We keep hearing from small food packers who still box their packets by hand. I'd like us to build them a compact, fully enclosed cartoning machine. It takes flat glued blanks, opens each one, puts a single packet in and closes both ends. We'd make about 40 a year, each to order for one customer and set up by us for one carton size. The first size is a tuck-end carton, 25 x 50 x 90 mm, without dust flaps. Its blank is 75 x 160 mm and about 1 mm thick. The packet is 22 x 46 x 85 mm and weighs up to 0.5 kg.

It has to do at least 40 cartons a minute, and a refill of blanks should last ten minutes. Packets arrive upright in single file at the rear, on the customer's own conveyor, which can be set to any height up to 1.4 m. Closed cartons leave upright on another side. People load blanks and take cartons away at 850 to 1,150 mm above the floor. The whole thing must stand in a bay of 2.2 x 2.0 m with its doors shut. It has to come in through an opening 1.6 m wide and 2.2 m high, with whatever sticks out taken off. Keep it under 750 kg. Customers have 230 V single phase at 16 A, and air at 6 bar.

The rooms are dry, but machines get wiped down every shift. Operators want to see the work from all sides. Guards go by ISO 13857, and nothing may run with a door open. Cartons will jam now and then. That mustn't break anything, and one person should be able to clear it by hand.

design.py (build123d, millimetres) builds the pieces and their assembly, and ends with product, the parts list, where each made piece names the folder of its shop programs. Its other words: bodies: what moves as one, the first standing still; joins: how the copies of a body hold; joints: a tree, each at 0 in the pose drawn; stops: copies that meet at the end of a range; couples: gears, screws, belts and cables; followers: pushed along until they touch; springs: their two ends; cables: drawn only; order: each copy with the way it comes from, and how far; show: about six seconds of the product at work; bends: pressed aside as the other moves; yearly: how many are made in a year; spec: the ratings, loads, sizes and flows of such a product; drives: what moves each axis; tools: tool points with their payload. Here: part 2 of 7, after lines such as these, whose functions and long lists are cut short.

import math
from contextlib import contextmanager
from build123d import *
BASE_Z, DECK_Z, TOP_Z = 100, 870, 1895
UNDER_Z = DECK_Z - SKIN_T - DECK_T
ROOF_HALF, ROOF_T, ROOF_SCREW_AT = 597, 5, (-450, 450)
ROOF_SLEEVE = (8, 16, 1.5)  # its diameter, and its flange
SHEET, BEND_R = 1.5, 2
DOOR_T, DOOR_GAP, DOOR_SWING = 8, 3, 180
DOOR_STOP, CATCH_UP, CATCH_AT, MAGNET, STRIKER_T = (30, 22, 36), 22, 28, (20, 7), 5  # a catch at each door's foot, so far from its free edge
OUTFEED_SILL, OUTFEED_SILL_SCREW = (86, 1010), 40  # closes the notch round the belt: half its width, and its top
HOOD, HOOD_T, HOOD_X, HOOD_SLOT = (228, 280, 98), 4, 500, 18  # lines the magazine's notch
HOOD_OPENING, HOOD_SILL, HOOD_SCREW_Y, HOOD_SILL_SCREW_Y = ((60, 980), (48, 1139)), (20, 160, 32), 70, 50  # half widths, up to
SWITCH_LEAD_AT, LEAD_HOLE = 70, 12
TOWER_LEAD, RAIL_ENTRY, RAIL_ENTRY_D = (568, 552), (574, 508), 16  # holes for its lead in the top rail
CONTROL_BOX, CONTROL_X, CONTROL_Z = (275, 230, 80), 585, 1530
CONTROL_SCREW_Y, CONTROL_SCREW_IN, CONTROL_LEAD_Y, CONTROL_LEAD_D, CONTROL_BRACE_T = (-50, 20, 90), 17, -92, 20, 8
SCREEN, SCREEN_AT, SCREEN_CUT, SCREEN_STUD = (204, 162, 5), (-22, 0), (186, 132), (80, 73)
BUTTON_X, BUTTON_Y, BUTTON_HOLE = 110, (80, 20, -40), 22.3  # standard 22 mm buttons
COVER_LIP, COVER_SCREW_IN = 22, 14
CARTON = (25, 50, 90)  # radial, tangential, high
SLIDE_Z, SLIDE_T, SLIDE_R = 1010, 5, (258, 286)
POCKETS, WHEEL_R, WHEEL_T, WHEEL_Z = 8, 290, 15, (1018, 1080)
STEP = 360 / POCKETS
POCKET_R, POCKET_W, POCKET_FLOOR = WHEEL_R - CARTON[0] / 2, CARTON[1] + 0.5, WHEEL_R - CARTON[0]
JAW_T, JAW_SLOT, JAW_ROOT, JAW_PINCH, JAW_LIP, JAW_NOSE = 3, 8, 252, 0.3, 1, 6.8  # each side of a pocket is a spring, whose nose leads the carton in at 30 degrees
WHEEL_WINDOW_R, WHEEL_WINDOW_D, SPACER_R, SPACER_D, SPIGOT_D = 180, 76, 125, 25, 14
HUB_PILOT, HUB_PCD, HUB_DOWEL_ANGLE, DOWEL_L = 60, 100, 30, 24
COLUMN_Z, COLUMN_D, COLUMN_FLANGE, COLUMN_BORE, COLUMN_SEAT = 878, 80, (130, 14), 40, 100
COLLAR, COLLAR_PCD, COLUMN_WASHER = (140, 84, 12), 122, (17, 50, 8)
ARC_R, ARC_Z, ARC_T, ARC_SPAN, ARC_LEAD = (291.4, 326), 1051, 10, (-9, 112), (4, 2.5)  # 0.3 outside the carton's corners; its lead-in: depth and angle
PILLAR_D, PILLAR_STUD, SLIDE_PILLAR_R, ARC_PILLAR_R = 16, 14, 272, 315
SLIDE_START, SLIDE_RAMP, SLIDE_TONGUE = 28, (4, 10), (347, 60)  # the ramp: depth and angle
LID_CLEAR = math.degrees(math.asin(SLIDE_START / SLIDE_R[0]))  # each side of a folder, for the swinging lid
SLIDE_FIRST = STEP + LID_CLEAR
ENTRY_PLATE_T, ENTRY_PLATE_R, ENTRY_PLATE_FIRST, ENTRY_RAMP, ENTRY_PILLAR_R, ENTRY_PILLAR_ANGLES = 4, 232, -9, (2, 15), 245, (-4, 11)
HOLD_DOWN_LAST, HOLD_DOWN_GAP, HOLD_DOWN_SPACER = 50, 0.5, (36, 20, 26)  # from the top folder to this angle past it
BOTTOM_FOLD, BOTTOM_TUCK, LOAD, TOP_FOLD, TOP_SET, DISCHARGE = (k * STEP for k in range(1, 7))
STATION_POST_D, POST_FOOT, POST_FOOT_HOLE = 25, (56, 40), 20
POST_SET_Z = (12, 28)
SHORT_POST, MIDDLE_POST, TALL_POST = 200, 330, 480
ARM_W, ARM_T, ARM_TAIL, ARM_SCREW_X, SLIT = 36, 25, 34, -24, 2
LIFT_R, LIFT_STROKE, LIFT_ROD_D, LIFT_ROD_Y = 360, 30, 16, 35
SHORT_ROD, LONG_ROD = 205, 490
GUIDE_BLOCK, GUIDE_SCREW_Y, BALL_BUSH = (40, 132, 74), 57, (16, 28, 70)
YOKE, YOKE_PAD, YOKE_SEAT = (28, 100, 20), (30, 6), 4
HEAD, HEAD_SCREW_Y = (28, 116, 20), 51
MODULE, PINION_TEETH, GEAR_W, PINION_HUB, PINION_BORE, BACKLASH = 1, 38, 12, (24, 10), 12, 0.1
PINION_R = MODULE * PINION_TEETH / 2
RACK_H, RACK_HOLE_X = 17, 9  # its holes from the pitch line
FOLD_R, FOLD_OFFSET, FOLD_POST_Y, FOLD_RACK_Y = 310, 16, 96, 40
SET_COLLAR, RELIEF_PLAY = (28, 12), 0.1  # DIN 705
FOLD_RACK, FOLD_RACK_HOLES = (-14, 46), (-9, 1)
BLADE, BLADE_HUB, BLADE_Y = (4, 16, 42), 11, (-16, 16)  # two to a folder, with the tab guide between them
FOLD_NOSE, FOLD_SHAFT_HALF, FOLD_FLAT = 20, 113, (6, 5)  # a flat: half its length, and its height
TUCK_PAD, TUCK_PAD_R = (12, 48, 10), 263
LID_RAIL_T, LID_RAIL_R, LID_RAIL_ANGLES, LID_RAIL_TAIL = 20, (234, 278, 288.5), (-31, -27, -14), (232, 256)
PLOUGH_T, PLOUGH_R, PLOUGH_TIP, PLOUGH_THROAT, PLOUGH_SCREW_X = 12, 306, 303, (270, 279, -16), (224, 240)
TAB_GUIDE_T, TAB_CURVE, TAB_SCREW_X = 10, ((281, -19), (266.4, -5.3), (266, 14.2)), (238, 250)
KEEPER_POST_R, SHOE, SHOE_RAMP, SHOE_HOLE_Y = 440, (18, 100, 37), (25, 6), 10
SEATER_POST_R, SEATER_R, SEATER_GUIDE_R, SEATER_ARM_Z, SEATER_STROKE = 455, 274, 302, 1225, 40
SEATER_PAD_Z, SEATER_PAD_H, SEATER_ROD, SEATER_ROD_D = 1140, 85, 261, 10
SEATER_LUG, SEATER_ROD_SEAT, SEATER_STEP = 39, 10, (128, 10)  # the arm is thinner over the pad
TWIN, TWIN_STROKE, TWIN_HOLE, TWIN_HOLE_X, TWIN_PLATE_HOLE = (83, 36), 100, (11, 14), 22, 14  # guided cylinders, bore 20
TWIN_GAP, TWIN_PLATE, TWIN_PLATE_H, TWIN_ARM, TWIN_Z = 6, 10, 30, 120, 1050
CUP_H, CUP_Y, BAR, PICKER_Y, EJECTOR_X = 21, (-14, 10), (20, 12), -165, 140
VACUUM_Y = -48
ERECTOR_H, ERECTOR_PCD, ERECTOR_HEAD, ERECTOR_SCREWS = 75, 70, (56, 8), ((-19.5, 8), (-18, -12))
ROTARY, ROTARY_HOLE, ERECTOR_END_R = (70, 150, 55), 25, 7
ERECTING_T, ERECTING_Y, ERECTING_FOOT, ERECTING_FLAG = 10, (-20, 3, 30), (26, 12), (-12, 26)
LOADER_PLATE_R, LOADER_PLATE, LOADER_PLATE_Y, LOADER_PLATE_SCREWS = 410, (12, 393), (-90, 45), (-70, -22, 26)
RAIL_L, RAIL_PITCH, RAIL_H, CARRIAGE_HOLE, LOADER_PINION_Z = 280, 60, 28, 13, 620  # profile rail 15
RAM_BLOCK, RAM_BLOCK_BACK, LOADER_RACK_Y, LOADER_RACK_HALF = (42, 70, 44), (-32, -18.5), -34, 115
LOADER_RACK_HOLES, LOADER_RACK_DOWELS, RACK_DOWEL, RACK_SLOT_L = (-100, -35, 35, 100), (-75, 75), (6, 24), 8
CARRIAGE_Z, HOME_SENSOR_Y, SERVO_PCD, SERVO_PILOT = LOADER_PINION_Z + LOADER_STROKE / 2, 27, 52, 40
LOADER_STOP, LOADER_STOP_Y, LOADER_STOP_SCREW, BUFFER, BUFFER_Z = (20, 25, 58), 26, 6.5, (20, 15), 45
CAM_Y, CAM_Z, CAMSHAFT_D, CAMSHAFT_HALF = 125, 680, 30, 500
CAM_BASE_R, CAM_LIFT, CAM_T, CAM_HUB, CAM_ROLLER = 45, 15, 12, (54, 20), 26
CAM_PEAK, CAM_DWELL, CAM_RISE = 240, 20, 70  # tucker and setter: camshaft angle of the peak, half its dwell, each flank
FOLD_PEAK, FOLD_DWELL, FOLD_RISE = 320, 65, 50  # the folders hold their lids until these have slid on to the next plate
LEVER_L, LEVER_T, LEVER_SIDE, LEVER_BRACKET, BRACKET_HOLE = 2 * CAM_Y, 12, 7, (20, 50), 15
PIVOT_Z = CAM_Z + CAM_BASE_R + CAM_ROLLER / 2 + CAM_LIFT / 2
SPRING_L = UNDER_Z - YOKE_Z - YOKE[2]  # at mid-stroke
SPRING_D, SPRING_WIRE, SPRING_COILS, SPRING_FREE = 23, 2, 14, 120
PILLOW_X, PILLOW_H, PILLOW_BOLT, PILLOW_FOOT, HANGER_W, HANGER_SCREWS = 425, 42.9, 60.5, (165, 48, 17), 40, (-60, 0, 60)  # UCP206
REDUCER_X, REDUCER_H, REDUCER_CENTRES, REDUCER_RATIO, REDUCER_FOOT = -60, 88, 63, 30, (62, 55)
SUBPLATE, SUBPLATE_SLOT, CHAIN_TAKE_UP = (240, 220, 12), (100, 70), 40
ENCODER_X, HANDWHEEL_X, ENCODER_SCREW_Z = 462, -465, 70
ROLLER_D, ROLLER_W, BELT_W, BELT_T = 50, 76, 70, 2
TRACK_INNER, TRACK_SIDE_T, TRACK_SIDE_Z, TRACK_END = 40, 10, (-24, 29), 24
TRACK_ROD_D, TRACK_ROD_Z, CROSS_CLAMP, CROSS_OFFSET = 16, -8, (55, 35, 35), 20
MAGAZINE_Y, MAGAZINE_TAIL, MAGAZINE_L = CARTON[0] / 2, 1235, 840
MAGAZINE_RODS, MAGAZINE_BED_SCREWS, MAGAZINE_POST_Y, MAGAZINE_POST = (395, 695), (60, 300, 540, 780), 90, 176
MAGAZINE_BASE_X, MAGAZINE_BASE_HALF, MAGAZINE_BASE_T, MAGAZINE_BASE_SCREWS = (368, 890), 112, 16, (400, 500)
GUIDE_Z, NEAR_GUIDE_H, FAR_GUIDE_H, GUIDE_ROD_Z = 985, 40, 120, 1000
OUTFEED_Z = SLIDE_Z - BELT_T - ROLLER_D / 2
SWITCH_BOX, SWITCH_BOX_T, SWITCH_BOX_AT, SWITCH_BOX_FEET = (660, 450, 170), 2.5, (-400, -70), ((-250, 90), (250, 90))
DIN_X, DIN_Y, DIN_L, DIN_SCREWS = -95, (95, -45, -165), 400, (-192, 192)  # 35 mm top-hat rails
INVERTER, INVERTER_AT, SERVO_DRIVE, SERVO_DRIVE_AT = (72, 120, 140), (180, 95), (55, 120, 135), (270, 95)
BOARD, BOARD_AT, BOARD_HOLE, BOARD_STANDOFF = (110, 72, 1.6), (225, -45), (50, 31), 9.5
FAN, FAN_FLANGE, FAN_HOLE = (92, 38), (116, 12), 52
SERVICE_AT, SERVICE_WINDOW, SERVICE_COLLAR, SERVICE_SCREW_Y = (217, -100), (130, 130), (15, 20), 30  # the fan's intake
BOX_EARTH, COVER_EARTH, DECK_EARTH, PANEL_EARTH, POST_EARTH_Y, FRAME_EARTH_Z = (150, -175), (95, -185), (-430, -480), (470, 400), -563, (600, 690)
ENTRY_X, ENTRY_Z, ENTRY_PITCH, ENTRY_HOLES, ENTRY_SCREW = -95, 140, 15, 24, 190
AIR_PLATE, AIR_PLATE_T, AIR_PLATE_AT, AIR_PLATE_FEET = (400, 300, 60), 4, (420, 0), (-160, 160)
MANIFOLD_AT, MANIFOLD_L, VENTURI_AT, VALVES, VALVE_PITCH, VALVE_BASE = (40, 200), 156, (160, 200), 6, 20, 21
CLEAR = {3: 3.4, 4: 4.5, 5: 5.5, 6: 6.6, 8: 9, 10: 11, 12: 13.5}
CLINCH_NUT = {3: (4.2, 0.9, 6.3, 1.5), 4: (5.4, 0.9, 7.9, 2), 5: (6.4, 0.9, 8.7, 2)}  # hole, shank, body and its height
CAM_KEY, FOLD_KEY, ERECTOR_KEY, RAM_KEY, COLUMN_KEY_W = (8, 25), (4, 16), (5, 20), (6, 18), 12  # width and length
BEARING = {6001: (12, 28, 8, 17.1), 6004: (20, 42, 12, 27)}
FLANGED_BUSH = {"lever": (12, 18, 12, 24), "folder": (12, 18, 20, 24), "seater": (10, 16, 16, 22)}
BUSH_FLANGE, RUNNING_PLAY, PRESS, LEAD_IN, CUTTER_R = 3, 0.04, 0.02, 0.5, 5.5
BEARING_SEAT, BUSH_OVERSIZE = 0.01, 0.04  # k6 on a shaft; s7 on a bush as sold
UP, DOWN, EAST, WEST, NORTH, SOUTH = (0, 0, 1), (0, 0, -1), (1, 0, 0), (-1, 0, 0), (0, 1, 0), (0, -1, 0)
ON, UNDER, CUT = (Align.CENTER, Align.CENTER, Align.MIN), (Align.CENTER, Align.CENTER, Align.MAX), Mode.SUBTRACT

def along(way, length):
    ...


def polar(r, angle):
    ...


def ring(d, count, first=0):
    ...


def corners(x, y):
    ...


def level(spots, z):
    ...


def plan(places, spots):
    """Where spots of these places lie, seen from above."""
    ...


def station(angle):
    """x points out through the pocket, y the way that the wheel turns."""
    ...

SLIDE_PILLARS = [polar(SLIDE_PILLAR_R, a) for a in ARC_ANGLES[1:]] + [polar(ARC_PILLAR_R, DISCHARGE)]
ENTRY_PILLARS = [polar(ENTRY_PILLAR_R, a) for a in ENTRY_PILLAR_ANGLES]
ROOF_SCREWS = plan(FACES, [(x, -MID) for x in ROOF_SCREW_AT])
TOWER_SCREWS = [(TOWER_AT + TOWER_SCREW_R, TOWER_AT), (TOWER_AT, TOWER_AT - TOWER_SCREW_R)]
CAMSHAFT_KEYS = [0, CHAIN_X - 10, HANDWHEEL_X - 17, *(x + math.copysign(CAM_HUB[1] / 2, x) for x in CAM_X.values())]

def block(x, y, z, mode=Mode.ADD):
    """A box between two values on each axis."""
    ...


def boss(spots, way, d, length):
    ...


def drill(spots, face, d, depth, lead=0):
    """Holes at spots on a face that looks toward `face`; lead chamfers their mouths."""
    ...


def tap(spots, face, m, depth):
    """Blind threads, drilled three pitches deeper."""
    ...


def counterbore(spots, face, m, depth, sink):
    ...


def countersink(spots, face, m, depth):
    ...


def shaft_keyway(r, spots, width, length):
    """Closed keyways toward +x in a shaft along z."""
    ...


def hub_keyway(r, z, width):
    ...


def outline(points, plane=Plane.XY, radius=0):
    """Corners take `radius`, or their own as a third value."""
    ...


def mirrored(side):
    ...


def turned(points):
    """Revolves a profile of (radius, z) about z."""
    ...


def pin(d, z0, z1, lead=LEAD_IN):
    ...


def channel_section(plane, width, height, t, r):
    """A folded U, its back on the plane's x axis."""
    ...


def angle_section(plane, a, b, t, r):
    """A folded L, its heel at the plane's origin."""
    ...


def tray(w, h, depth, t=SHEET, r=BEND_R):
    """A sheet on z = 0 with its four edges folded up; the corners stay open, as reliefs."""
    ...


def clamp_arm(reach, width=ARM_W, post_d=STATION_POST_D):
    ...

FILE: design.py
def make_outfeed_sill():
    """Fills the doors' notch under and beside the discharge belt; y points up from the floor."""
    (half, top), track, low = OUTFEED_SILL, TRACK_INNER + TRACK_SIDE_T + 2, OUTFEED_Z - ROLLER_D / 2 - BELT_T - 4
    side = [(half, DECK_Z), (half, top), (track, top), (track, low)]
    with BuildPart() as part:
        extrude(outline(side + [(-x, y) for x, y in side[::-1]], radius=6), DOOR_T, dir=UP)
        drill([(x, DECK_Z + CATCH_UP, DOOR_T) for x in (-OUTFEED_SILL_SCREW, OUTFEED_SILL_SCREW)], UP, CLEAR[4], DOOR_T)
    return part.part


HOOD_Z = DECK_Z + MAGAZINE_BASE_T
HOOD_POST_X = MAGAZINE_TAIL - MAGAZINE_RODS[1] + CROSS_OFFSET


def make_magazine_hood():
    """Its back wall lies on z = 0 and leaves room for the track and the stack only; y points up from the base. The follower's plate runs into it."""
    (w, h, depth), t, ((wide, step), (narrow, top)) = HOOD, HOOD_T, HOOD_OPENING
    relief, post = 2 * t + 0.5, HOOD_POST_X - HOOD_X
    side = [(wide, 0), (wide, step - HOOD_Z), (narrow, step - HOOD_Z), (narrow, top - HOOD_Z, 6)]
    with BuildPart() as part:
        extrude(channel_section(Plane.XZ, w, depth, t, t), h - relief, dir=NORTH)
        extrude(angle_section(Plane((0, h, 0), SOUTH, WEST), h, depth, t, t), w / 2 - relief, both=True)
        extrude(outline(side + [(-x, *rest) for x, *rest in side[::-1]]), t, dir=UP, mode=CUT)
        with BuildSketch(Plane.YZ):
            with Locations((0, post)):
                SlotCenterToCenter(2 * (GUIDE_ROD_Z - HOOD_Z), HOOD_SLOT)  # for the clamps' knobs
        extrude(amount=w, both=True, mode=CUT)
        drill([(y, HOOD_SILL[2] / 2, 0) for y in (-HOOD_SCREW_Y, HOOD_SCREW_Y)], DOWN, CLEAR[5], t)
        drill([(y, h, post) for y in (-MAGAZINE_POST_Y, MAGAZINE_POST_Y)], NORTH, CLEAR[5], t)
    return part.part


def make_hood_sill():
    """Closes the way under the track, and holds the hood's foot against its face at x = 0."""
    t, w, h = HOOD_SILL
    with BuildPart() as part:
        block((-t, 0), (-w / 2, w / 2), (0, h))
        counterbore([(-t / 2, y, h) for y in (-HOOD_SILL_SCREW_Y, HOOD_SILL_SCREW_Y)], UP, 5, h, 6)
        drill([(0, y, h / 2) for y in (-HOOD_SCREW_Y, HOOD_SCREW_Y)], EAST, 5, t)
    return part.part


def make_roof():
    with BuildPart() as part:
        with BuildSketch():
            RectangleRounded(2 * ROOF_HALF, 2 * ROOF_HALF, 4)
        extrude(amount=ROOF_T)
        drill(level(ROOF_SCREWS, ROOF_T), UP, ROOF_SLEEVE[0] + 2, ROOF_T)  # room to grow in the warmth
        drill(level(TOWER_SCREWS, ROOF_T), UP, 5, ROOF_T)
        drill([(*TOWER_LEAD, ROOF_T)], UP, LEAD_HOLE + 2, ROOF_T)
    return part.part


def box_cover(w, h):
    """A lid on z = 0 whose two lips lap over the box's walls at +y and -y."""
    extrude(channel_section(Plane.YZ, h + 2 * SHEET, COVER_LIP, SHEET, BEND_R), w / 2, both=True)


CONTROL_COVER_NUTS = {face: [(side * (CONTROL_BOX[0] / 2 - 30), face[1] * (CONTROL_BOX[1] / 2 - SHEET), CONTROL_BOX[2] + SHEET + BEND_R - COVER_SCREW_IN) for side in (-1, 1)] for face in (NORTH, SOUTH)}


def make_control_box():
    """Its front lies on z = 0, seen from inside."""
    w, h, depth = CONTROL_BOX
    with BuildPart() as part:
        tray(w, h, depth)
        with Locations((-SCREEN_AT[0], SCREEN_AT[1])):
            Box(*SCREEN_CUT, SHEET, align=ON, mode=CUT)
        drill([(x - SCREEN_AT[0], y + SCREEN_AT[1], 0) for x, y in corners(*SCREEN_STUD)], DOWN, CLEAR[4], SHEET)
        drill([(-BUTTON_X, y, 0) for y in BUTTON_Y], DOWN, BUTTON_HOLE, SHEET)
        drill([(w / 2, y, CONTROL_SCREW_IN) for y in CONTROL_SCREW_Y], EAST, CLEAR[6], SHEET)
        drill([(w / 2, CONTROL_LEAD_Y, CONTROL_SCREW_IN)], EAST, CONTROL_LEAD_D + 2, SHEET)  # clears the grommet's barb
        for face, spots in CONTROL_COVER_NUTS.items():
            drill(spots, along(face, -1), CLINCH_NUT[3][0], SHEET)
    return part.part


def make_control_brace():
    """Welded between the box's top and bottom, it brings a blow on the stop button to the post; x runs back from the front."""
    _, h, depth = CONTROL_BOX
    half, front, notch = h / 2 - SHEET, SHEET + BEND_R, CONTROL_LEAD_D / 2 + 4
    lead = [(front, CONTROL_LEAD_Y + notch), (CONTROL_SCREW_IN + notch, CONTROL_LEAD_Y + notch, 8), (CONTROL_SCREW_IN + notch, CONTROL_LEAD_Y - notch, 8), (front, CONTROL_LEAD_Y - notch)]
    with BuildPart() as part:
        extrude(outline([(front, -half), (depth, -half), (depth, half), (front, half), *lead]), CONTROL_BRACE_T, dir=UP)
        drill([(CONTROL_SCREW_IN, y, CONTROL_BRACE_T) for y in CONTROL_SCREW_Y], UP, CLEAR[6], CONTROL_BRACE_T)
    return part.part


def make_control_cover():
    w, h, _ = CONTROL_BOX
    with BuildPart() as part:
        box_cover(w, h)
        for face in (NORTH, SOUTH):
            drill([(side * (w / 2 - 30), face[1] * (h / 2 + SHEET), COVER_SCREW_IN) for side in (-1, 1)], face, CLEAR[3], SHEET)
    return part.part


DRIVE_SCREWS = [(x, y + side * (size[1] / 2 + 6)) for size, (x, y) in ((INVERTER, INVERTER_AT), (SERVO_DRIVE, SERVO_DRIVE_AT)) for side in (-1, 1)]
DIN_SCREW_SPOTS = [(DIN_X + x, y) for y in DIN_Y for x in DIN_SCREWS]
BOARD_SCREWS = [(BOARD_AT[0] + x, BOARD_AT[1] + y) for x, y in corners(*BOARD_HOLE)]
FAN_SCREWS = plan([Pos(*SERVICE_AT)], corners(FAN_HOLE, FAN_HOLE))
SERVICE_SCREWS = plan([Pos(*SERVICE_AT)], corners((SERVICE_WINDOW[0] + SERVICE_COLLAR[0]) / 2, SERVICE_SCREW_Y))
SWITCH_BOX_NUTS = {  # by the way that each nut's body points
    DOWN: level(DRIVE_SCREWS + DIN_SCREW_SPOTS, 0),
    SOUTH: [(ENTRY_X + side * ENTRY_SCREW, SWITCH_BOX[1] / 2 - SWITCH_BOX_T, ENTRY_Z) for side in (-1, 1)],
    **{face: [(face[0] * (SWITCH_BOX_T - SWITCH_BOX[0] / 2), side * (SWITCH_BOX[1] / 2 - 60), SWITCH_BOX[2] + SHEET + BEND_R - COVER_SCREW_IN) for side in (-1, 1)] for face in (EAST, WEST)},
}


def make_switch_box():
    (w, h, depth), t = SWITCH_BOX, SWITCH_BOX_T
    with BuildPart() as part:
        tray(w, h, depth, t, t)
        for face, spots in SWITCH_BOX_NUTS.items():
            drill(spots, face, CLINCH_NUT[4][0], t)
        drill(level(BOARD_SCREWS, t), UP, CLINCH_NUT[3][0], t)
        drill([(*BOX_EARTH, t)], UP, CLEAR[6], t)
        drill([(x, -h / 2, z) for x, z in SWITCH_BOX_FEET], SOUTH, CLEAR[6], t)
        with BuildSketch(Plane((ENTRY_X, h / 2, ENTRY_Z), EAST, NORTH)):
            SlotOverall(ENTRY_PITCH * ENTRY_HOLES + 6, 22)
        extrude(amount=-t, mode=CUT)
        for plane in (Plane((-w / 2, DIN_Y[0], depth / 2), NORTH, WEST), Plane(((INVERTER_AT[0] + SERVO_DRIVE_AT[0]) / 2, h / 2, depth / 2), EAST, NORTH)):
            with BuildSketch(plane):  # the fan's air leaves past the supply, and over the drives
                with GridLocations(16, 1, 12, 1):
                    SlotOverall(70, 5, rotation=90)
            extrude(amount=-t, mode=CUT)
    return part.part


def make_switch_cover():
    """Its outside lies on z = 0; x points up, and its lips lap the box's ends."""
    w, h, _ = SWITCH_BOX
    with BuildPart() as part:
        box_cover(h - 8, w)
        for face in (NORTH, SOUTH):
            drill([(side * (h / 2 - 60), face[1] * (w / 2 + SHEET), COVER_SCREW_IN) for side in (-1, 1)], face, CLEAR[4], SHEET)
        with Locations(SERVICE_AT[::-1]):
            Box(FAN[0] + 1, FAN[0] + 1, SHEET, align=ON, mode=CUT)
        drill([(y, x, 0) for x, y in FAN_SCREWS + SERVICE_SCREWS], DOWN, CLEAR[4], SHEET)
        drill([(*COVER_EARTH[::-1], 0)], DOWN, CLEAR[6], SHEET)
    return part.part


def make_service_collar():
    """Leads outside air from the panel's window to the fan, and closes the gap there against fingers."""
    (w, h), (wall, t) = SERVICE_WINDOW, SERVICE_COLLAR
    with BuildPart() as part:
        with BuildSketch():
            RectangleRounded(w + 2 * wall, h + 2 * wall, 12)
            RectangleRounded(w, h, 8, mode=CUT)
        extrude(amount=t)
        drill(level(corners((w + wall) / 2, SERVICE_SCREW_Y), t), UP, 4, t)
    return part.part


AIR_SCREWS = {"manifold": [(MANIFOLD_AT[0] + side * (MANIFOLD_L / 2 - 8), MANIFOLD_AT[1]) for side in (-1, 1)], "venturi": [(VENTURI_AT[0], VENTURI_AT[1] + y) for y in (-25, 25)]}


def make_air_plate():
    with BuildPart() as part:
        extrude(angle_section(Plane.YZ, AIR_PLATE[1], AIR_PLATE[2], AIR_PLATE_T, AIR_PLATE_T), AIR_PLATE[0] / 2, both=True)
        drill([(x, 0, AIR_PLATE[2] - 20) for x in AIR_PLATE_FEET], SOUTH, CLEAR[6], AIR_PLATE_T)
        drill(level(sum(AIR_SCREWS.values(), []), 0), DOWN, 4, AIR_PLATE_T)
    return part.part


def make_driver_board():
    with BuildPart() as part:
        with BuildSketch():
            Rectangle(*BOARD[:2])
            with Locations(*corners(*BOARD_HOLE)):
                Circle(1.6, mode=CUT)
        extrude(amount=BOARD[2])
    return part.part


# ================================================================ main drive
def make_motor_subplate():
    with BuildPart() as part:
        with BuildSketch():
            RectangleRounded(*SUBPLATE[:2], 12)
            with Locations(*corners(*SUBPLATE_SLOT)):
                SlotCenterToCenter(CHAIN_TAKE_UP, 12, rotation=90, mode=CUT)  # to tension the chain
        extrude(amount=SUBPLATE[2])
        drill(level(corners(*REDUCER_FOOT), SUBPLATE[2]), UP, 10, SUBPLATE[2])
    return part.part


def make_camshaft():
    with BuildPart() as part:
        Cylinder(CAMSHAFT_D / 2, 2 * CAMSHAFT_HALF)  # bright bar, ground to h6
        shaft_keyway(CAMSHAFT_D / 2, CAMSHAFT_KEYS, *CAM_KEY)
    return part.part


def cam(rest_r, peak_r, dwell=CAM_DWELL, sweep_angle=CAM_RISE, turn=0):
    """Harmonic flanks between two dwells; the keyway lies on +x, and the peak at the angle `turn`."""

    def flank(k, side):
        angle, rise = dwell + sweep_angle * k, rest_r - peak_r
        r = peak_r + CAM_ROLLER / 2 + rise * (1 - math.cos(math.pi * k)) / 2
        slope = rise * math.pi / 2 * math.sin(math.pi * k) / math.radians(sweep_angle)
        return Vector(polar(r, turn + side * angle)) - Vector(polar(CAM_ROLLER / 2, turn + side * (angle - math.degrees(math.atan2(slope, r)))))

    upper, lower = ([flank(k / 20, side) for k in range(21)] for side in (1, -1))
    with BuildPart() as part:
        with BuildSketch(Plane.XY.offset(-CAM_T / 2)):
            with BuildLine():
                ThreePointArc(lower[0], polar(peak_r, turn), upper[0])
                Spline(*upper)
                ThreePointArc(upper[-1], polar(-rest_r, turn), lower[-1])
                Spline(*lower)
            make_face()
        extrude(amount=CAM_T, dir=UP)
        top = CAM_T / 2 + CAM_HUB[1]
        boss([(0, 0, CAM_T / 2)], UP, *CAM_HUB)
        drill([(0, 0, top)], UP, CAMSHAFT_D, CAM_T + CAM_HUB[1], LEAD_IN)
        hub_keyway(CAMSHAFT_D / 2, (-CAM_T / 2, top), CAM_KEY[0])
        drill([(CAM_HUB[0] / 2, 0, top - CAM_HUB[1] / 2)], EAST, 6, CAM_HUB[0] / 2)
    return part.part


def make_lifting_cam():
    return cam(CAM_BASE_R, CAM_BASE_R + CAM_LIFT)


def make_dropping_cam():
    return cam(CAM_BASE_R + CAM_LIFT, CAM_BASE_R)


def make_bottom_folder_cam():
    return cam(CAM_BASE_R + CAM_LIFT, CAM_BASE_R, FOLD_DWELL, FOLD_RISE, CAM_PEAK - FOLD_PEAK)


def make_top_folder_cam():
    """It sits the other way round on the shaft."""
    return cam(CAM_BASE_R, CAM_BASE_R + CAM_LIFT, FOLD_DWELL, FOLD_RISE, FOLD_PEAK - CAM_PEAK)


def make_cam_lever():
    with BuildPart() as part:
        with BuildSketch():
            with BuildLine():
                Polyline((0, 16), (LEVER_L, 10))
                ThreePointArc((LEVER_L, 10), (LEVER_L + 10, 0), (LEVER_L, -10))
                Polyline((LEVER_L, -10), (0, -16))
                ThreePointArc((0, -16), (-16, 0), (0, 16))
            make_face()
        extrude(amount=LEVER_T, dir=DOWN)
        drill([(0, 0, -LEVER_T)], DOWN, FLANGED_BUSH["lever"][1], LEVER_T, LEAD_IN)
        drill([(LEVER_L / 2, 0, 0), (LEVER_L, 0, 0)], UP, 10, LEVER_T)
    return part.part


def make_lever_bracket():
    (t, w), top = LEVER_BRACKET, UNDER_Z - PIVOT_Z
    with BuildPart() as part:
        extrude(outline([(-w / 2, top), (w / 2, top), (w / 2, 20), (14, -16), (-14, -16), (-w / 2, 20)], Plane.YZ), t / 2, both=True)
        drill([(t / 2, 0, 0)], EAST, 10, t)
        tap([(0, y, top) for y in (-BRACKET_HOLE, BRACKET_HOLE)], UP, 8, 18)
    return part.part


HANGER_H = UNDER_Z - CAM_Z - PILLOW_H


def make_bearing_hanger():
    with BuildPart() as part:
        Box(HANGER_W, PILLOW_FOOT[0], HANGER_H, align=UNDER)
        tap([(0, y, 0) for y in HANGER_SCREWS], UP, 8, 18)
        tap([(0, y, -HANGER_H) for y in (-PILLOW_BOLT, PILLOW_BOLT)], DOWN, 12, 26)
        tap([(HANGER_W / 2, 0, CAM_Z + ENCODER_SCREW_Z - UNDER_Z)], EAST, 5, 12)  # for the encoder's torque arm
    return part.part


# ================================================================ cam lifts, folders and tuckers
ROD_SPOTS = [(0, -LIFT_ROD_Y), (0, LIFT_ROD_Y)]


def make_guide_block():
    with BuildPart() as part:
        with BuildSketch():
            RectangleRounded(*GUIDE_BLOCK[:2], 4)
        extrude(amount=GUIDE_BLOCK[2])
        drill(level(ROD_SPOTS, 0), DOWN, BALL_BUSH[1], BALL_BUSH[2], LEAD_IN)
        drill(level(ROD_SPOTS, 0), DOWN, LIFT_ROD_D + 2, GUIDE_BLOCK[2])
        counterbore([(0, y, GUIDE_BLOCK[2]) for y in (-GUIDE_SCREW_Y, GUIDE_SCREW_Y)], UP, 6, GUIDE_BLOCK[2], 10)
    return part.part


def lift_rod(length, both_ends):
    with BuildPart() as part:
        pin(LIFT_ROD_D, 0, length)
        tap([(0, 0, 0)], DOWN, 8, 20)
        if both_ends:
            tap([(0, 0, length)], UP, 8, 20)
    return part.part


def make_short_lift_rod():
    return lift_rod(SHORT_ROD, False)


def make_long_lift_rod():
    return lift_rod(LONG_ROD, True)


def make_rod_yoke():
    """Joins two rods; the lever's roller runs on its pad."""
    with BuildPart() as part:
        with BuildSketch():
            RectangleRounded(*YOKE[:2], 4)
        extrude(amount=YOKE[2])
        Box(YOKE[0], *YOKE_PAD, align=UNDER)
        drill(level(ROD_SPOTS, YOKE[2]), UP, LIFT_ROD_D, YOKE_SEAT, LEAD_IN)
        counterbore(level(ROD_SPOTS, 0), DOWN, 8, YOKE[2], 8.5)
    return part.part


def coil_spring(length):
    with BuildPart() as part:
        Cylinder(SPRING_D / 2, length, align=ON)
        Cylinder(SPRING_D / 2 - SPRING_WIRE, length, align=ON, mode=CUT)
    return part.part


def make_low_lift_spring():
    return coil_spring(SPRING_L + LIFT_STROKE / 2)


def make_high_lift_spring():
    return coil_spring(SPRING_L - LIFT_STROKE / 2)


def rod_clamps():
    """Two slit bores that clamp a head to the rods of its lift."""
    drill(level(ROD_SPOTS, HEAD[2]), UP, LIFT_ROD_D, HEAD[2], LEAD_IN)
    for side in (-1, 1):
        block((-SLIT / 2, SLIT / 2), (side * LIFT_ROD_Y, side * HEAD[1] / 2), (0, HEAD[2]), CUT)
        drill([(HEAD[0] / 2, side * HEAD_SCREW_Y, HEAD[2] / 2)], EAST, CLEAR[5], HEAD[0] / 2)
        drill([(0, side * HEAD_SCREW_Y, HEAD[2] / 2)], EAST, 5, HEAD[0] / 2)


RACK_SCREW_X = FOLD_R + PINION_R + RACK_HOLE_X - LIFT_R


def rack_head(slides):
    x, y = HEAD[0] / 2, HEAD[1] / 2
    lug_x, lug_y = RACK_SCREW_X - 7, FOLD_RACK_Y - 16
    with BuildPart() as part:
        extrude(outline([(x, -y), (x, y), (-x, y), (-x, FOLD_RACK_Y, 0), (lug_x, FOLD_RACK_Y), (lug_x, lug_y), (-x, lug_y, CUTTER_R), (-x, -y)], radius=2), HEAD[2], dir=UP)
        drill([(-x - 3, FOLD_RACK_Y + 3, HEAD[2])], UP, 9, HEAD[2])  # relief for the rack's corner
        if slides:
            drill(level(ROD_SPOTS, HEAD[2]), UP, LIFT_ROD_D + RELIEF_PLAY, HEAD[2], LEAD_IN)
        else:
            rod_clamps()
        drill([(RACK_SCREW_X, FOLD_RACK_Y, z - FOLD_RACK[0]) for z in FOLD_RACK_HOLES], NORTH, 5, FOLD_RACK_Y - lug_y)
    return part.part


def make_rack_head():
    return rack_head(False)


def make_relief_head():
    """The top folder's cam drives it through two springs, which give way from 100 N, or 1.9 N m at the blades."""
    return rack_head(True)


def make_tuck_head():
    x, y, (pad_t, pad_w, pad_h) = HEAD[0] / 2, HEAD[1] / 2, TUCK_PAD
    tip = TUCK_PAD_R - LIFT_R
    side = [(x, y), (-x, y), (-x, 12, CUTTER_R), (tip + pad_t + 12, 12, CUTTER_R), (tip + pad_t, pad_w / 2), (tip, pad_w / 2)]
    with BuildPart() as part:
        extrude(outline(mirrored(side), radius=4), HEAD[2] + pad_h, dir=UP)
        block((tip + pad_t, x), (-y, y), (HEAD[2], HEAD[2] + pad_h), CUT)
        rod_clamps()
    return part.part


def make_pinion():
    """A gap between two teeth lies on +x, with the keyway."""
    base, tip, root = PINION_R * math.cos(math.radians(20)), PINION_R + MODULE, PINION_R - 1.25 * MODULE

    def half_tooth(r):
        roll = math.acos(min(base / r, 1))
        return math.degrees((math.pi * MODULE / 2 - BACKLASH) / (2 * PINION_R) + math.tan(math.radians(20)) - math.radians(20) - math.tan(roll) + roll)

    with BuildPart() as part:
        with BuildSketch():
            with BuildLine():
                for k in range(PINION_TEETH):
                    mid, after = (k + 0.5) * 360 / PINION_TEETH, (k + 1.5) * 360 / PINION_TEETH
                    rise, fall = ([polar(r, mid + side * half_tooth(r)) for r in (root, PINION_R, tip)] for side in (-1, 1))
                    ThreePointArc(*rise)
                    Line(rise[2], fall[2])
                    ThreePointArc(*fall[::-1])
                    Line(fall[0], polar(root, after - half_tooth(root)))
            make_face()
        extrude(amount=GEAR_W, dir=UP)
        top = GEAR_W + PINION_HUB[1]
        boss([(0, 0, GEAR_W)], UP, *PINION_HUB)
        drill([(0, 0, top)], UP, PINION_BORE, top, LEAD_IN)
        hub_keyway(PINION_BORE / 2, (0, top), FOLD_KEY[0])
        drill([(0, PINION_HUB[0] / 2, top - PINION_HUB[1] / 2)], NORTH, 4, PINION_HUB[0] / 2)
    return part.part


def rack(ends, holes, hole_d, dowels=()):
    """Its pitch line is the z axis, its teeth point to -x, and a tooth stands at z = 0."""
    pitch, flank = math.pi * MODULE, math.tan(math.radians(20))
    half = pitch / 4 + BACKLASH / 2
    gap = [(-MODULE, -half - MODULE * flank), (1.25 * MODULE, 1.25 * MODULE * flank - half), (1.25 * MODULE, half - 1.25 * MODULE * flank), (-MODULE, half + MODULE * flank)]
    with BuildPart() as part:
        block((-MODULE, RACK_H - MODULE), (0, GEAR_W), ends)
        with BuildSketch(Plane.XZ):
            with Locations(*[(0, (k + 0.5) * pitch) for k in range(math.floor(ends[0] / pitch) - 1, math.ceil(ends[1] / pitch) + 1)]):
                Polygon(*gap, align=None)
        extrude(amount=GEAR_W, both=True, mode=CUT)
        drill([(RACK_HOLE_X, GEAR_W, z) for z in holes], NORTH, hole_d, GEAR_W)
        if dowels:  # one dowel sets the rack along its length; the other, in a slot, only lines it up
            hole_z, slot_z = dowels
            drill([(RACK_HOLE_X, GEAR_W, hole_z)], NORTH, RACK_DOWEL[0], GEAR_W)
            with BuildSketch(Plane.XZ):
                with Locations((RACK_HOLE_X, slot_z)):
                    SlotOverall(RACK_SLOT_L, RACK_DOWEL[0], rotation=90)
            extrude(amount=GEAR_W, dir=NORTH, mode=CUT)
    return part.part


def make_folder_rack():
    return rack(FOLD_RACK, FOLD_RACK_HOLES, CLEAR[5])


def make_loader_rack():
    return rack((-LOADER_RACK_HALF, LOADER_RACK_HALF), LOADER_RACK_HOLES, 5, LOADER_RACK_DOWELS)


FOLD_CLIP_Y = FOLD_POST_Y + FOLD_NOSE / 2 + BUSH_FLANGE + 0.2
FOLD_KEY_Y = FOLD_RACK_Y + (GEAR_W + PINION_HUB[1]) / 2


def make_folder_shaft():
    r = (PINION_BORE - RUNNING_PLAY) / 2
    with BuildPart() as part:
        pin(2 * r, -FOLD_SHAFT_HALF, FOLD_SHAFT_HALF)
        with Locations((0, 0, FOLD_CLIP_Y + 0.55), (0, 0, -FOLD_CLIP_Y - 0.55)):  # DIN 471 grooves
            Cylinder(r, 1.1, mode=CUT)
            Cylinder(5.75, 1.1)
        shaft_keyway(PINION_BORE / 2, [FOLD_KEY_Y], *FOLD_KEY)
        for z in BLADE_Y:  # a flat for each blade's set screw
            block((FOLD_FLAT[1], r), (-r, r), (z - FOLD_FLAT[0], z + FOLD_FLAT[0]), CUT)
    return part.part


def make_folder_blade():
    """As it waits: the blade hangs toward -y, with its face toward the carton at -x."""
    (t, w, length), hub = BLADE, BLADE_HUB
    with BuildPart() as part:
        extrude(outline([(-FOLD_OFFSET, hub), (hub + 2, hub), (hub + 2, -hub), (t - FOLD_OFFSET, -hub, 8.5), (t - FOLD_OFFSET, -length), (-FOLD_OFFSET, -length)], radius=1.5), w / 2, both=True)
        drill([(0, 0, w / 2)], UP, PINION_BORE, w, LEAD_IN)
        drill([(hub + 2, 0, 0)], EAST, 5, hub + 2)
    return part.part


def make_folder_arm():
    with BuildPart() as part:
        clamp_arm(LIFT_R - FOLD_R + 14, FOLD_NOSE)
        drill([(LIFT_R - FOLD_R, FOLD_NOSE / 2, ARM_T / 2)], NORTH, FLANGED_BUSH["folder"][1], FOLD_NOSE, LEAD_IN)
    return part.part


PLOUGH_SCREWS = [(x, -FOLD_POST_Y) for x in PLOUGH_SCREW_X]


def make_plough_arm():
    with BuildPart() as part:
        clamp_arm(LIFT_R - PLOUGH_SCREW_X[0] + 10, FOLD_NOSE)
        drill([(LIFT_R - x, 0, ARM_T) for x in PLOUGH_SCREW_X], UP, CLEAR[6], ARM_T)
    return part.part

def make_lid_rail():
    """About the wheel's axis, with the folder on +x. It backs the passing lid, and its tail carries the tab guide."""
    (back, nose, edge), (first, start, end), tail = LID_RAIL_R, LID_RAIL_ANGLES, -TAB_GUIDE_T / 2
    with BuildPart() as part:
        with BuildSketch() as flat:
            with BuildLine():
                ThreePointArc(*(polar(edge, a) for a in (start, (start + end) / 2, end)))
                FilletPolyline(polar(edge, end), (LID_RAIL_TAIL[1], -40), (LID_RAIL_TAIL[1], tail), radius=12)
                Polyline((LID_RAIL_TAIL[1], tail), (LID_RAIL_TAIL[0], tail), polar(back, first), polar(nose, first), polar(edge, start))
            make_face()
        extrude(flat.sketch, LID_RAIL_T / 2, both=True)
        drill(level(PLOUGH_SCREWS, LID_RAIL_T / 2), UP, 6, LID_RAIL_T)
        tap([(x, tail, 0) for x in TAB_SCREW_X], NORTH, 5, 18)
    return part.part


def make_tab_plough():
    """The tab runs into its throat, and is bent square between it and the lid rail."""
    back, (_, start, end), (inner, outer, angle) = LID_RAIL_R[0], LID_RAIL_ANGLES, PLOUGH_THROAT
    throat = [(*polar(PLOUGH_TIP, start), 0), (*polar(outer, angle), 4), (*polar(inner, angle), 4), polar(inner, start)]
    with BuildPart() as part:
        extrude(outline([polar(back, start), polar(back, end), polar(PLOUGH_R, end), (*polar(PLOUGH_R, start), 0), *throat], radius=2), PLOUGH_T / 2, both=True)
        drill(level(PLOUGH_SCREWS, PLOUGH_T / 2), UP, CLEAR[6], PLOUGH_T)
    return part.part


def make_tab_guide():
    """As the lid swings shut, its tab rides up this curve and in behind the carton's inner wall, which stands on its top."""
    low, _, high = TAB_CURVE
    with BuildPart() as part:
        with BuildSketch(Plane.XZ) as side:
            with BuildLine():
                ThreePointArc(*TAB_CURVE)
                Polyline(high, (LID_RAIL_TAIL[0], high[1]), (LID_RAIL_TAIL[0], low[1] - 2), (low[0], low[1] - 2), low)
            make_face()
        extrude(side.sketch, TAB_GUIDE_T / 2, both=True)
        drill([(x, TAB_GUIDE_T / 2, 0) for x in TAB_SCREW_X], NORTH, CLEAR[5], TAB_GUIDE_T)
    return part.part


KEEPER_REACH = KEEPER_POST_R - POCKET_FLOOR


def make_keeper_arm():
    with BuildPart() as part:
        clamp_arm(KEEPER_REACH + SHOE[0] / 2)
        drill([(KEEPER_REACH, y, ARM_T) for y in (-SHOE_HOLE_Y, SHOE_HOLE_Y)], UP, CLEAR[5], ARM_T)
    return part.part


def make_keeper_shoe():
    """Holds the carton down by its inner wall while the tucker presses from below."""
    (t, length, h), (run, rise) = SHOE, SHOE_RAMP
    side = [(length / 2, h), (length / 2, rise), (length / 2 - run, 0)]
    with BuildPart() as part:
        extrude(outline(side + [(-y, z) for y, z in side[::-1]], Plane.YZ, 4), t / 2, both=True)
        tap([(0, y, h) for y in (-SHOE_HOLE_Y, SHOE_HOLE_Y)], UP, 5, 18)
    return part.part


# ================================================================ wheel
def make_column():
    r, top, (flange_d, flange_t) = COLUMN_D / 2, WHEEL_Z[0] - COLUMN_Z, COLUMN_FLANGE
    bore, pilot = COLUMN_BORE / 2, HUB_PILOT / 2 - 0.1
    with BuildPart() as part:
        turned([(bore + 1, 0), (r - 1, 0), (r, 1), (r, top - flange_t), (flange_d / 2, top - flange_t), (flange_d / 2, top), (pilot, top), (pilot, top + 11), (pilot - 1, top + 12), (26, top + 12), (26, COLUMN_SEAT), (bore, COLUMN_SEAT), (bore, 1)])
        hub_keyway(bore, (0, COLUMN_SEAT), COLUMN_KEY_W)
        drill(level(ring(HUB_PCD, 6), top), UP, 8, flange_t)
        drill([(*polar(HUB_PCD / 2, HUB_DOWEL_ANGLE), top)], UP, 8 - PRESS, flange_t)
    return part.part


def make_column_washer():
    bore, d, t = COLUMN_WASHER
    with BuildPart() as part:
        Cylinder(d / 2, t, align=ON)
        drill([(0, 0, t)], UP, bore, t)
    return part.part


def make_deck_collar():
    outer, inner, h = COLLAR
    with BuildPart() as part:
        turned([(inner / 2, 0), (outer / 2, 0), (outer / 2, 6), (54, 6), (52, h), (inner / 2, h)])
        drill(level(ring(COLLAR_PCD, 3), 6), UP, CLEAR[5], 6)
    return part.part


def make_star_wheel():
    """The jaws of a pocket pinch the carton with 1.3 N each, and their lips catch its outer corners."""
    side, tip, grip = POCKET_W / 2, WHEEL_R + JAW_NOSE, CARTON[1] / 2 - JAW_PINCH
    lip = CARTON[1] / 2 - JAW_LIP
    jaw = [(JAW_ROOT, side), (WHEEL_R - 0.5, grip, 4), (WHEEL_R + 1, lip), (WHEEL_R + 2, lip), (tip, side + 1.5), (tip, side + JAW_T), (JAW_ROOT, side + JAW_T)]
    jaws = [outline([(x, hand * y, *r) for x, y, *r in jaw][::hand]) for hand in (-1, 1)]
    with BuildPart() as part:
        with BuildSketch():
            Circle(WHEEL_R)
            with PolarLocations(POCKET_FLOOR, POCKETS):
                Rectangle(2 * CARTON[0], POCKET_W + 2 * JAW_T, align=(Align.MIN, Align.CENTER), mode=CUT)
            with PolarLocations(JAW_ROOT + CARTON[0], POCKETS):
                with Locations(*[(0, hand * y) for hand in (-1, 1) for y in (side - JAW_SLOT / 2, side + JAW_T + JAW_SLOT / 2)]):
                    SlotCenterToCenter(2 * CARTON[0], JAW_SLOT, mode=CUT)
            with PolarLocations(0, POCKETS):
                add(jaws)
            with PolarLocations(WHEEL_WINDOW_R, POCKETS):
                Circle(WHEEL_WINDOW_D / 2, mode=CUT)
        extrude(amount=WHEEL_T)
        drill([(0, 0, 0)], DOWN, HUB_PILOT, WHEEL_T, LEAD_IN)
        drill(level(ring(HUB_PCD, 6), WHEEL_T), UP, CLEAR[8], WHEEL_T)
        drill(level(ring(2 * SPACER_R, POCKETS, STEP / 2), WHEEL_T), UP, SPIGOT_D, WHEEL_T)
        drill([(*polar(HUB_PCD / 2, HUB_DOWEL_ANGLE), WHEEL_T)], UP, 8, WHEEL_T)
    return part.part


SPACER_H = WHEEL_Z[1] - WHEEL_Z[0] - WHEEL_T


def make_wheel_spacer():
    """Its spigots line the two wheels up, and take the screws' force off the acetal."""
    r, spigot, end = SPACER_D / 2, (SPIGOT_D - RUNNING_PLAY) / 2, WHEEL_T - 0.1
    low = [(0, -end), (spigot - LEAD_IN, -end), (spigot, LEAD_IN - end), (spigot, 0), (r, 0)]
    with BuildPart() as part:
        turned(low + [(x, SPACER_H - z) for x, z in low[::-1]])
        tap([(0, 0, SPACER_H + end)], UP, 8, 22)
        tap([(0, 0, -end)], DOWN, 8, 22)
    return part.part


def arc_band(radii, angles):
    with BuildSketch() as band:
        with BuildLine():
            for r in radii:
                CenterArc((0, 0), r, angles[0], angles[1] - angles[0])
            for a in angles:
                Line(polar(radii[0], a), polar(radii[1], a))
        make_face()
    return band.sketch


def ramp(angle, way):
    """At a plate's end: it presses a lid that isn't quite shut. way: 1 if the plate lies anticlockwise from there."""
    drop, slope = SLIDE_RAMP
    wedge = [(0, -drop), (way * drop / math.tan(math.radians(slope)), 0), (0, 0)]
    extrude(outline(wedge, Plane.YZ.rotated((0, 0, angle))), WHEEL_R, dir=(*polar(1, angle), 0), mode=CUT)


def make_entry_plate():
    """The pockets' floor from the magazine to the bottom folder; the hanging lid passes outside it."""
    (drop, slope), edge = ENTRY_RAMP, SLIDE_R[1]
    with BuildPart() as part:
        extrude(arc_band((ENTRY_PLATE_R, edge), (ENTRY_PLATE_FIRST, BOTTOM_FOLD - LID_CLEAR)), ENTRY_PLATE_T, dir=DOWN)
        extrude(outline([(edge, -drop), (edge, 0), (edge - drop / math.tan(math.radians(slope)), 0)], Plane.XZ), 2 * CARTON[1], both=True, mode=CUT)  # leads the carton on
        countersink(level(ENTRY_PILLARS, 0), UP, 5, ENTRY_PLATE_T)
    return part.part


def make_hold_down_plate():
    """Keeps the top lid shut from its folder, at +x, until the setter has pressed it; it is fitted upside down."""
    with BuildPart() as part:
        extrude(arc_band((ENTRY_PLATE_R, SLIDE_R[1]), (-HOLD_DOWN_LAST, -LID_CLEAR)), SLIDE_T, dir=DOWN)
        ramp(-LID_CLEAR, -1)
        with Locations(station(-STEP)):
            Box(2 * (TUCK_PAD_R + TUCK_PAD[0] + 1), TUCK_PAD[1] + 4, SLIDE_T, align=UNDER, mode=CUT)  # the setter comes down here
        drill(level(PLOUGH_SCREWS, 0), UP, 6, SLIDE_T)
    return part.part


def make_hold_down_spacer():
    middle = sum(PLOUGH_SCREW_X) / 2
    with BuildPart() as part:
        Box(*HOLD_DOWN_SPACER, align=UNDER)
        drill([(x - middle, 0, 0) for x in PLOUGH_SCREW_X], UP, CLEAR[6], HOLD_DOWN_SPACER[2])
    return part.part


def make_slide_plate():
    """Carries the cartons from the bottom folder to the discharge belt."""
    reach, width = SLIDE_TONGUE
    with BuildPart() as part:
        extrude(arc_band(SLIDE_R, (SLIDE_FIRST, DISCHARGE)), SLIDE_T, dir=DOWN)
        ramp(SLIDE_FIRST, 1)
        block((-width / 2, width / 2), (-reach, -SLIDE_R[0]), (-SLIDE_T, 0))
        block((-TUCK_PAD[1] / 2 - 2, TUCK_PAD[1] / 2 + 2), (SLIDE_R[0] - 10, TUCK_PAD_R + TUCK_PAD[0] + 1), (-SLIDE_T, 0), CUT)  # the tucker rises here
        countersink(level(SLIDE_PILLARS, 0), UP, 5, SLIDE_T)
    return part.part


def make_guide_arc():
    """Keeps the cartons in their pockets."""
    with BuildPart() as part:
        extrude(arc_band(ARC_R, ARC_SPAN), ARC_T / 2, both=True)
        for end, way in zip(ARC_SPAN, (1, -1)):
            (depth, angle), r = ARC_LEAD, ARC_R[0]
            extrude(outline([polar(r + 2 * depth, end - way * angle), polar(r - depth, end + 2 * way * angle), polar(r - depth, end - way * angle)]), ARC_T, both=True, mode=CUT)
        drill([(*polar(ARC_PILLAR_R, k * STEP), ARC_T / 2) for k in range(3)], UP, CLEAR[5], ARC_T)
    return part.part


def pillar(length, tapped):
    """An M8 stud below its shoulder, and a hole for a tommy bar."""
    r = PILLAR_D / 2
    with BuildPart() as part:
        turned([(0, -PILLAR_STUD), (3, -PILLAR_STUD), (4, 1 - PILLAR_STUD), (4, -2.5), (3.1, -2.5), (3.1, 0), (r, 0), (r, length - LEAD_IN), (r - LEAD_IN, length), (0, length)])
        drill([(r, 0, 15)], EAST, 4, PILLAR_D)
        if tapped:
            tap([(0, 0, length)], UP, 5, 14)
    return part.part


def make_slide_pillar():
    return pillar(SLIDE_Z - SLIDE_T - DECK_Z, True)


def make_arc_pillar():
    return pillar(ARC_Z - DECK_Z, True)


# ================================================================ posts, picker, ejector, erector and seater
def plain_rod(d, length):
    with BuildPart() as part:
        pin(d, 0, length)
    return part.part


def make_short_station_post():
    return plain_rod(STATION_POST_D, SHORT_POST)


def make_middle_station_post():
    return plain_rod(STATION_POST_D, MIDDLE_POST)


def make_tall_station_post():
    return plain_rod(STATION_POST_D, TALL_POST)


def make_post_foot():
    side, h = POST_FOOT
    with BuildPart() as part:
        with BuildSketch():
            RectangleRounded(side, side, 4)
        extrude(amount=h)
        drill([(0, 0, h)], UP, STATION_POST_D, h, LEAD_IN)
        counterbore(level(corners(POST_FOOT_HOLE, POST_FOOT_HOLE), h), UP, 6, h, 6.5)
        drill([(-side / 2, 0, z) for z in POST_SET_Z], WEST, 8, side / 2)
    return part.part


def make_cylinder_arm():
    with BuildPart() as part:
        clamp_arm(TWIN_ARM + TWIN[0] / 2)
        drill([(TWIN_ARM + y, x, ARM_T) for x, y in corners(*TWIN_HOLE)], UP, 5, ARM_T)
    return part.part


def cylinder_bar(reach):
    """Bolted across a guided cylinder's plate; it reaches between the star wheels."""
    h, t = BAR
    block((1 - TWIN[0] / 2, reach), (-h / 2, h / 2), (0, t))
    drill([(x, 0, t) for x in (-TWIN_PLATE_HOLE, TWIN_PLATE_HOLE)], UP, CLEAR[5], t)


PICKER_REACH, GALLERY_Z = CUP_Y[1] + 10 - PICKER_Y, 7


def make_picker_bar():
    with BuildPart() as part:
        cylinder_bar(PICKER_REACH)
        tap([(y - PICKER_Y, 0, 0) for y in (*CUP_Y, VACUUM_Y)], DOWN, 5, 6)
        drill([(PICKER_REACH, 0, GALLERY_Z)], EAST, 5, PICKER_REACH + PICKER_Y - VACUUM_Y - 1)  # vacuum gallery
        drill([(PICKER_REACH, 0, GALLERY_Z)], EAST, 6, 7)
    return part.part


def make_ejector_finger():
    with BuildPart() as part:
        cylinder_bar(EJECTOR_X + CARTON[1] / 2 - 3)
    return part.part


ERECTOR_BEARINGS = (4, ERECTOR_H - BEARING[6004][2])


def make_erector_housing():
    _, outer, width, _ = BEARING[6004]
    r, low = (outer - PRESS) / 2, ERECTOR_BEARINGS[0] + width
    with BuildPart() as part:
        turned([(r + LEAD_IN, 0), (42, 0), (42, 10), (27, 10), (27, ERECTOR_H), (r + LEAD_IN, ERECTOR_H), (r, ERECTOR_H - LEAD_IN), (r, ERECTOR_BEARINGS[1]), (18, ERECTOR_BEARINGS[1]), (18, low), (r, low), (r, LEAD_IN)])
        drill(level(ring(ERECTOR_PCD, 4), 10), UP, CLEAR[6], 10)
    return part.part


ERECTOR_TOP = ERECTOR_H + 2 + ERECTOR_HEAD[1]
ERECTOR_KEY_Z = UNDER_Z - DECK_Z - 14


def make_erector_shaft():
    r, end, clip, seat = ERECTOR_END_R, ERECTOR_KEY_Z - 13, ERECTOR_BEARINGS[0], (BEARING[6004][0] + BEARING_SEAT) / 2
    with BuildPart() as part:
        turned([(0, end), (r - LEAD_IN, end), (r, end + LEAD_IN), (r, 0), (9.5, 0), (seat, LEAD_IN), (seat, clip - 1.3), (9.5, clip - 1.3), (9.5, clip), (seat, clip), (seat, ERECTOR_H), (13, ERECTOR_H), (13, ERECTOR_H + 2), (ERECTOR_HEAD[0] / 2, ERECTOR_H + 2), (ERECTOR_HEAD[0] / 2, ERECTOR_TOP), (0, ERECTOR_TOP)])
        shaft_keyway(r, [ERECTOR_KEY_Z], *ERECTOR_KEY)
        drill(level(ERECTOR_SCREWS, ERECTOR_TOP), UP, 5, ERECTOR_HEAD[1])
    return part.part


def make_erecting_arm():
    """Its blade stands behind the blank's narrow panel, and turns it square about the crease; its flag, over the picker's bar, keeps it square into the pocket."""
    (toe, heel, tip), (depth, foot), height = ERECTING_Y, ERECTING_FOOT, SLIDE_Z + CARTON[2] - 10 - DECK_Z - ERECTOR_TOP
    flag, under = ERECTING_FLAG[0], height - ERECTING_FLAG[1]
    with BuildPart() as part:
        extrude(outline([(toe, 0), (tip, 0), (tip, height), (flag, height), (flag, under), (heel, under, CUTTER_R), (heel, foot, CUTTER_R), (toe, foot)], Plane.YZ, 1), depth, dir=WEST)
        block((-depth, -ERECTING_T), (toe, tip), (foot, height), CUT)
        drill(level(ERECTOR_SCREWS, foot), UP, CLEAR[5], foot)
    return part.part


def make_seater_arm():
    with BuildPart() as part:
        reach = SEATER_POST_R - SEATER_R + 16
        clamp_arm(reach)
        block((SEATER_STEP[0], reach), (-ARM_W / 2, ARM_W / 2), (0, SEATER_STEP[1]), CUT)  # room for the pad, and for a spanner on its nut
        drill([(SEATER_POST_R - SEATER_R, 0, ARM_T)], UP, 16, ARM_T)  # M16 x 1.5, the nose of an ISO 6432 cylinder
        drill([(SEATER_POST_R - SEATER_GUIDE_R, 0, ARM_T)], UP, FLANGED_BUSH["seater"][1], ARM_T, LEAD_IN)
    return part.part


def make_seater_pad():
    """It bears on the carton's inner wall; the lug for its guide rod passes over the standing lid."""
    guide = SEATER_GUIDE_R - SEATER_R
    with BuildPart() as part:
        extrude(outline([(-12, 0), (10, 0), (10, SEATER_LUG, CUTTER_R), (guide + 12, SEATER_LUG), (guide + 12, SEATER_PAD_H), (-12, SEATER_PAD_H)], Plane.XZ, 5), 20, both=True)
        tap([(0, 0, SEATER_PAD_H)], UP, 6, 17)
        drill([(guide, 0, SEATER_PAD_H)], UP, SEATER_ROD_D, SEATER_ROD_SEAT)
        counterbore([(guide, 0, SEATER_LUG)], DOWN, 5, SEATER_PAD_H - SEATER_LUG, 6)
    return part.part


def make_seater_guide_rod():
    with BuildPart() as part:
        pin(SEATER_ROD_D - RUNNING_PLAY, 0, SEATER_ROD)
        tap([(0, 0, 0)], DOWN, 5, 15)
    return part.part


# ================================================================ loader
RAIL_HOLES = [k * RAIL_PITCH for k in range(-2, 3)]
LOADER_STOPS = [Pos(side * (RAIL_L + LOADER_STOP[0]) / 2, LOADER_STOP_Y) * Rot(0, 0, 90 + side * 90) for side in (-1, 1)]  # each faces the carriage
LOADER_STOP_SCREWS = [(0, -LOADER_STOP_SCREW), (0, LOADER_STOP_SCREW)]


def make_loader_plate():
    """The rail lies on z = 0, along x; x = 0 is level with the pinion, and x points up."""
    t, top = LOADER_PLATE[0], UNDER_Z - LOADER_PINION_Z
    pinion = LOADER_RACK_Y - PINION_R
    with BuildPart() as part:
        block((top - LOADER_PLATE[1], top), LOADER_PLATE_Y, (-t, 0))
        drill([(x, 0, 0) for x in RAIL_HOLES], UP, 4, t)
        drill([(0, pinion, 0)], UP, SERVO_PILOT, t)
        drill([(x, pinion + y, 0) for x, y in ring(SERVO_PCD, 4, 45)], UP, CLEAR[5], t)
        drill([(CARRIAGE_Z - LOADER_PINION_Z, HOME_SENSOR_Y, 0)], UP, 12, t)  # M12 x 1
        drill(level(plan(LOADER_STOPS, LOADER_STOP_SCREWS), 0), UP, CLEAR[6], t)
        tap([(top, y, -t / 2) for y in LOADER_PLATE_SCREWS], EAST, 6, 16)
    return part.part


def make_loader_stop():
    """Its rubber buffer stands 3 beyond the end of the stroke."""
    with BuildPart() as part:
        Box(*LOADER_STOP, align=ON)
        tap(level(LOADER_STOP_SCREWS, 0), DOWN, 6, 16)
        drill([(LOADER_STOP[0] / 2, 0, BUFFER_Z)], EAST, 6, LOADER_STOP[0])
    return part.part
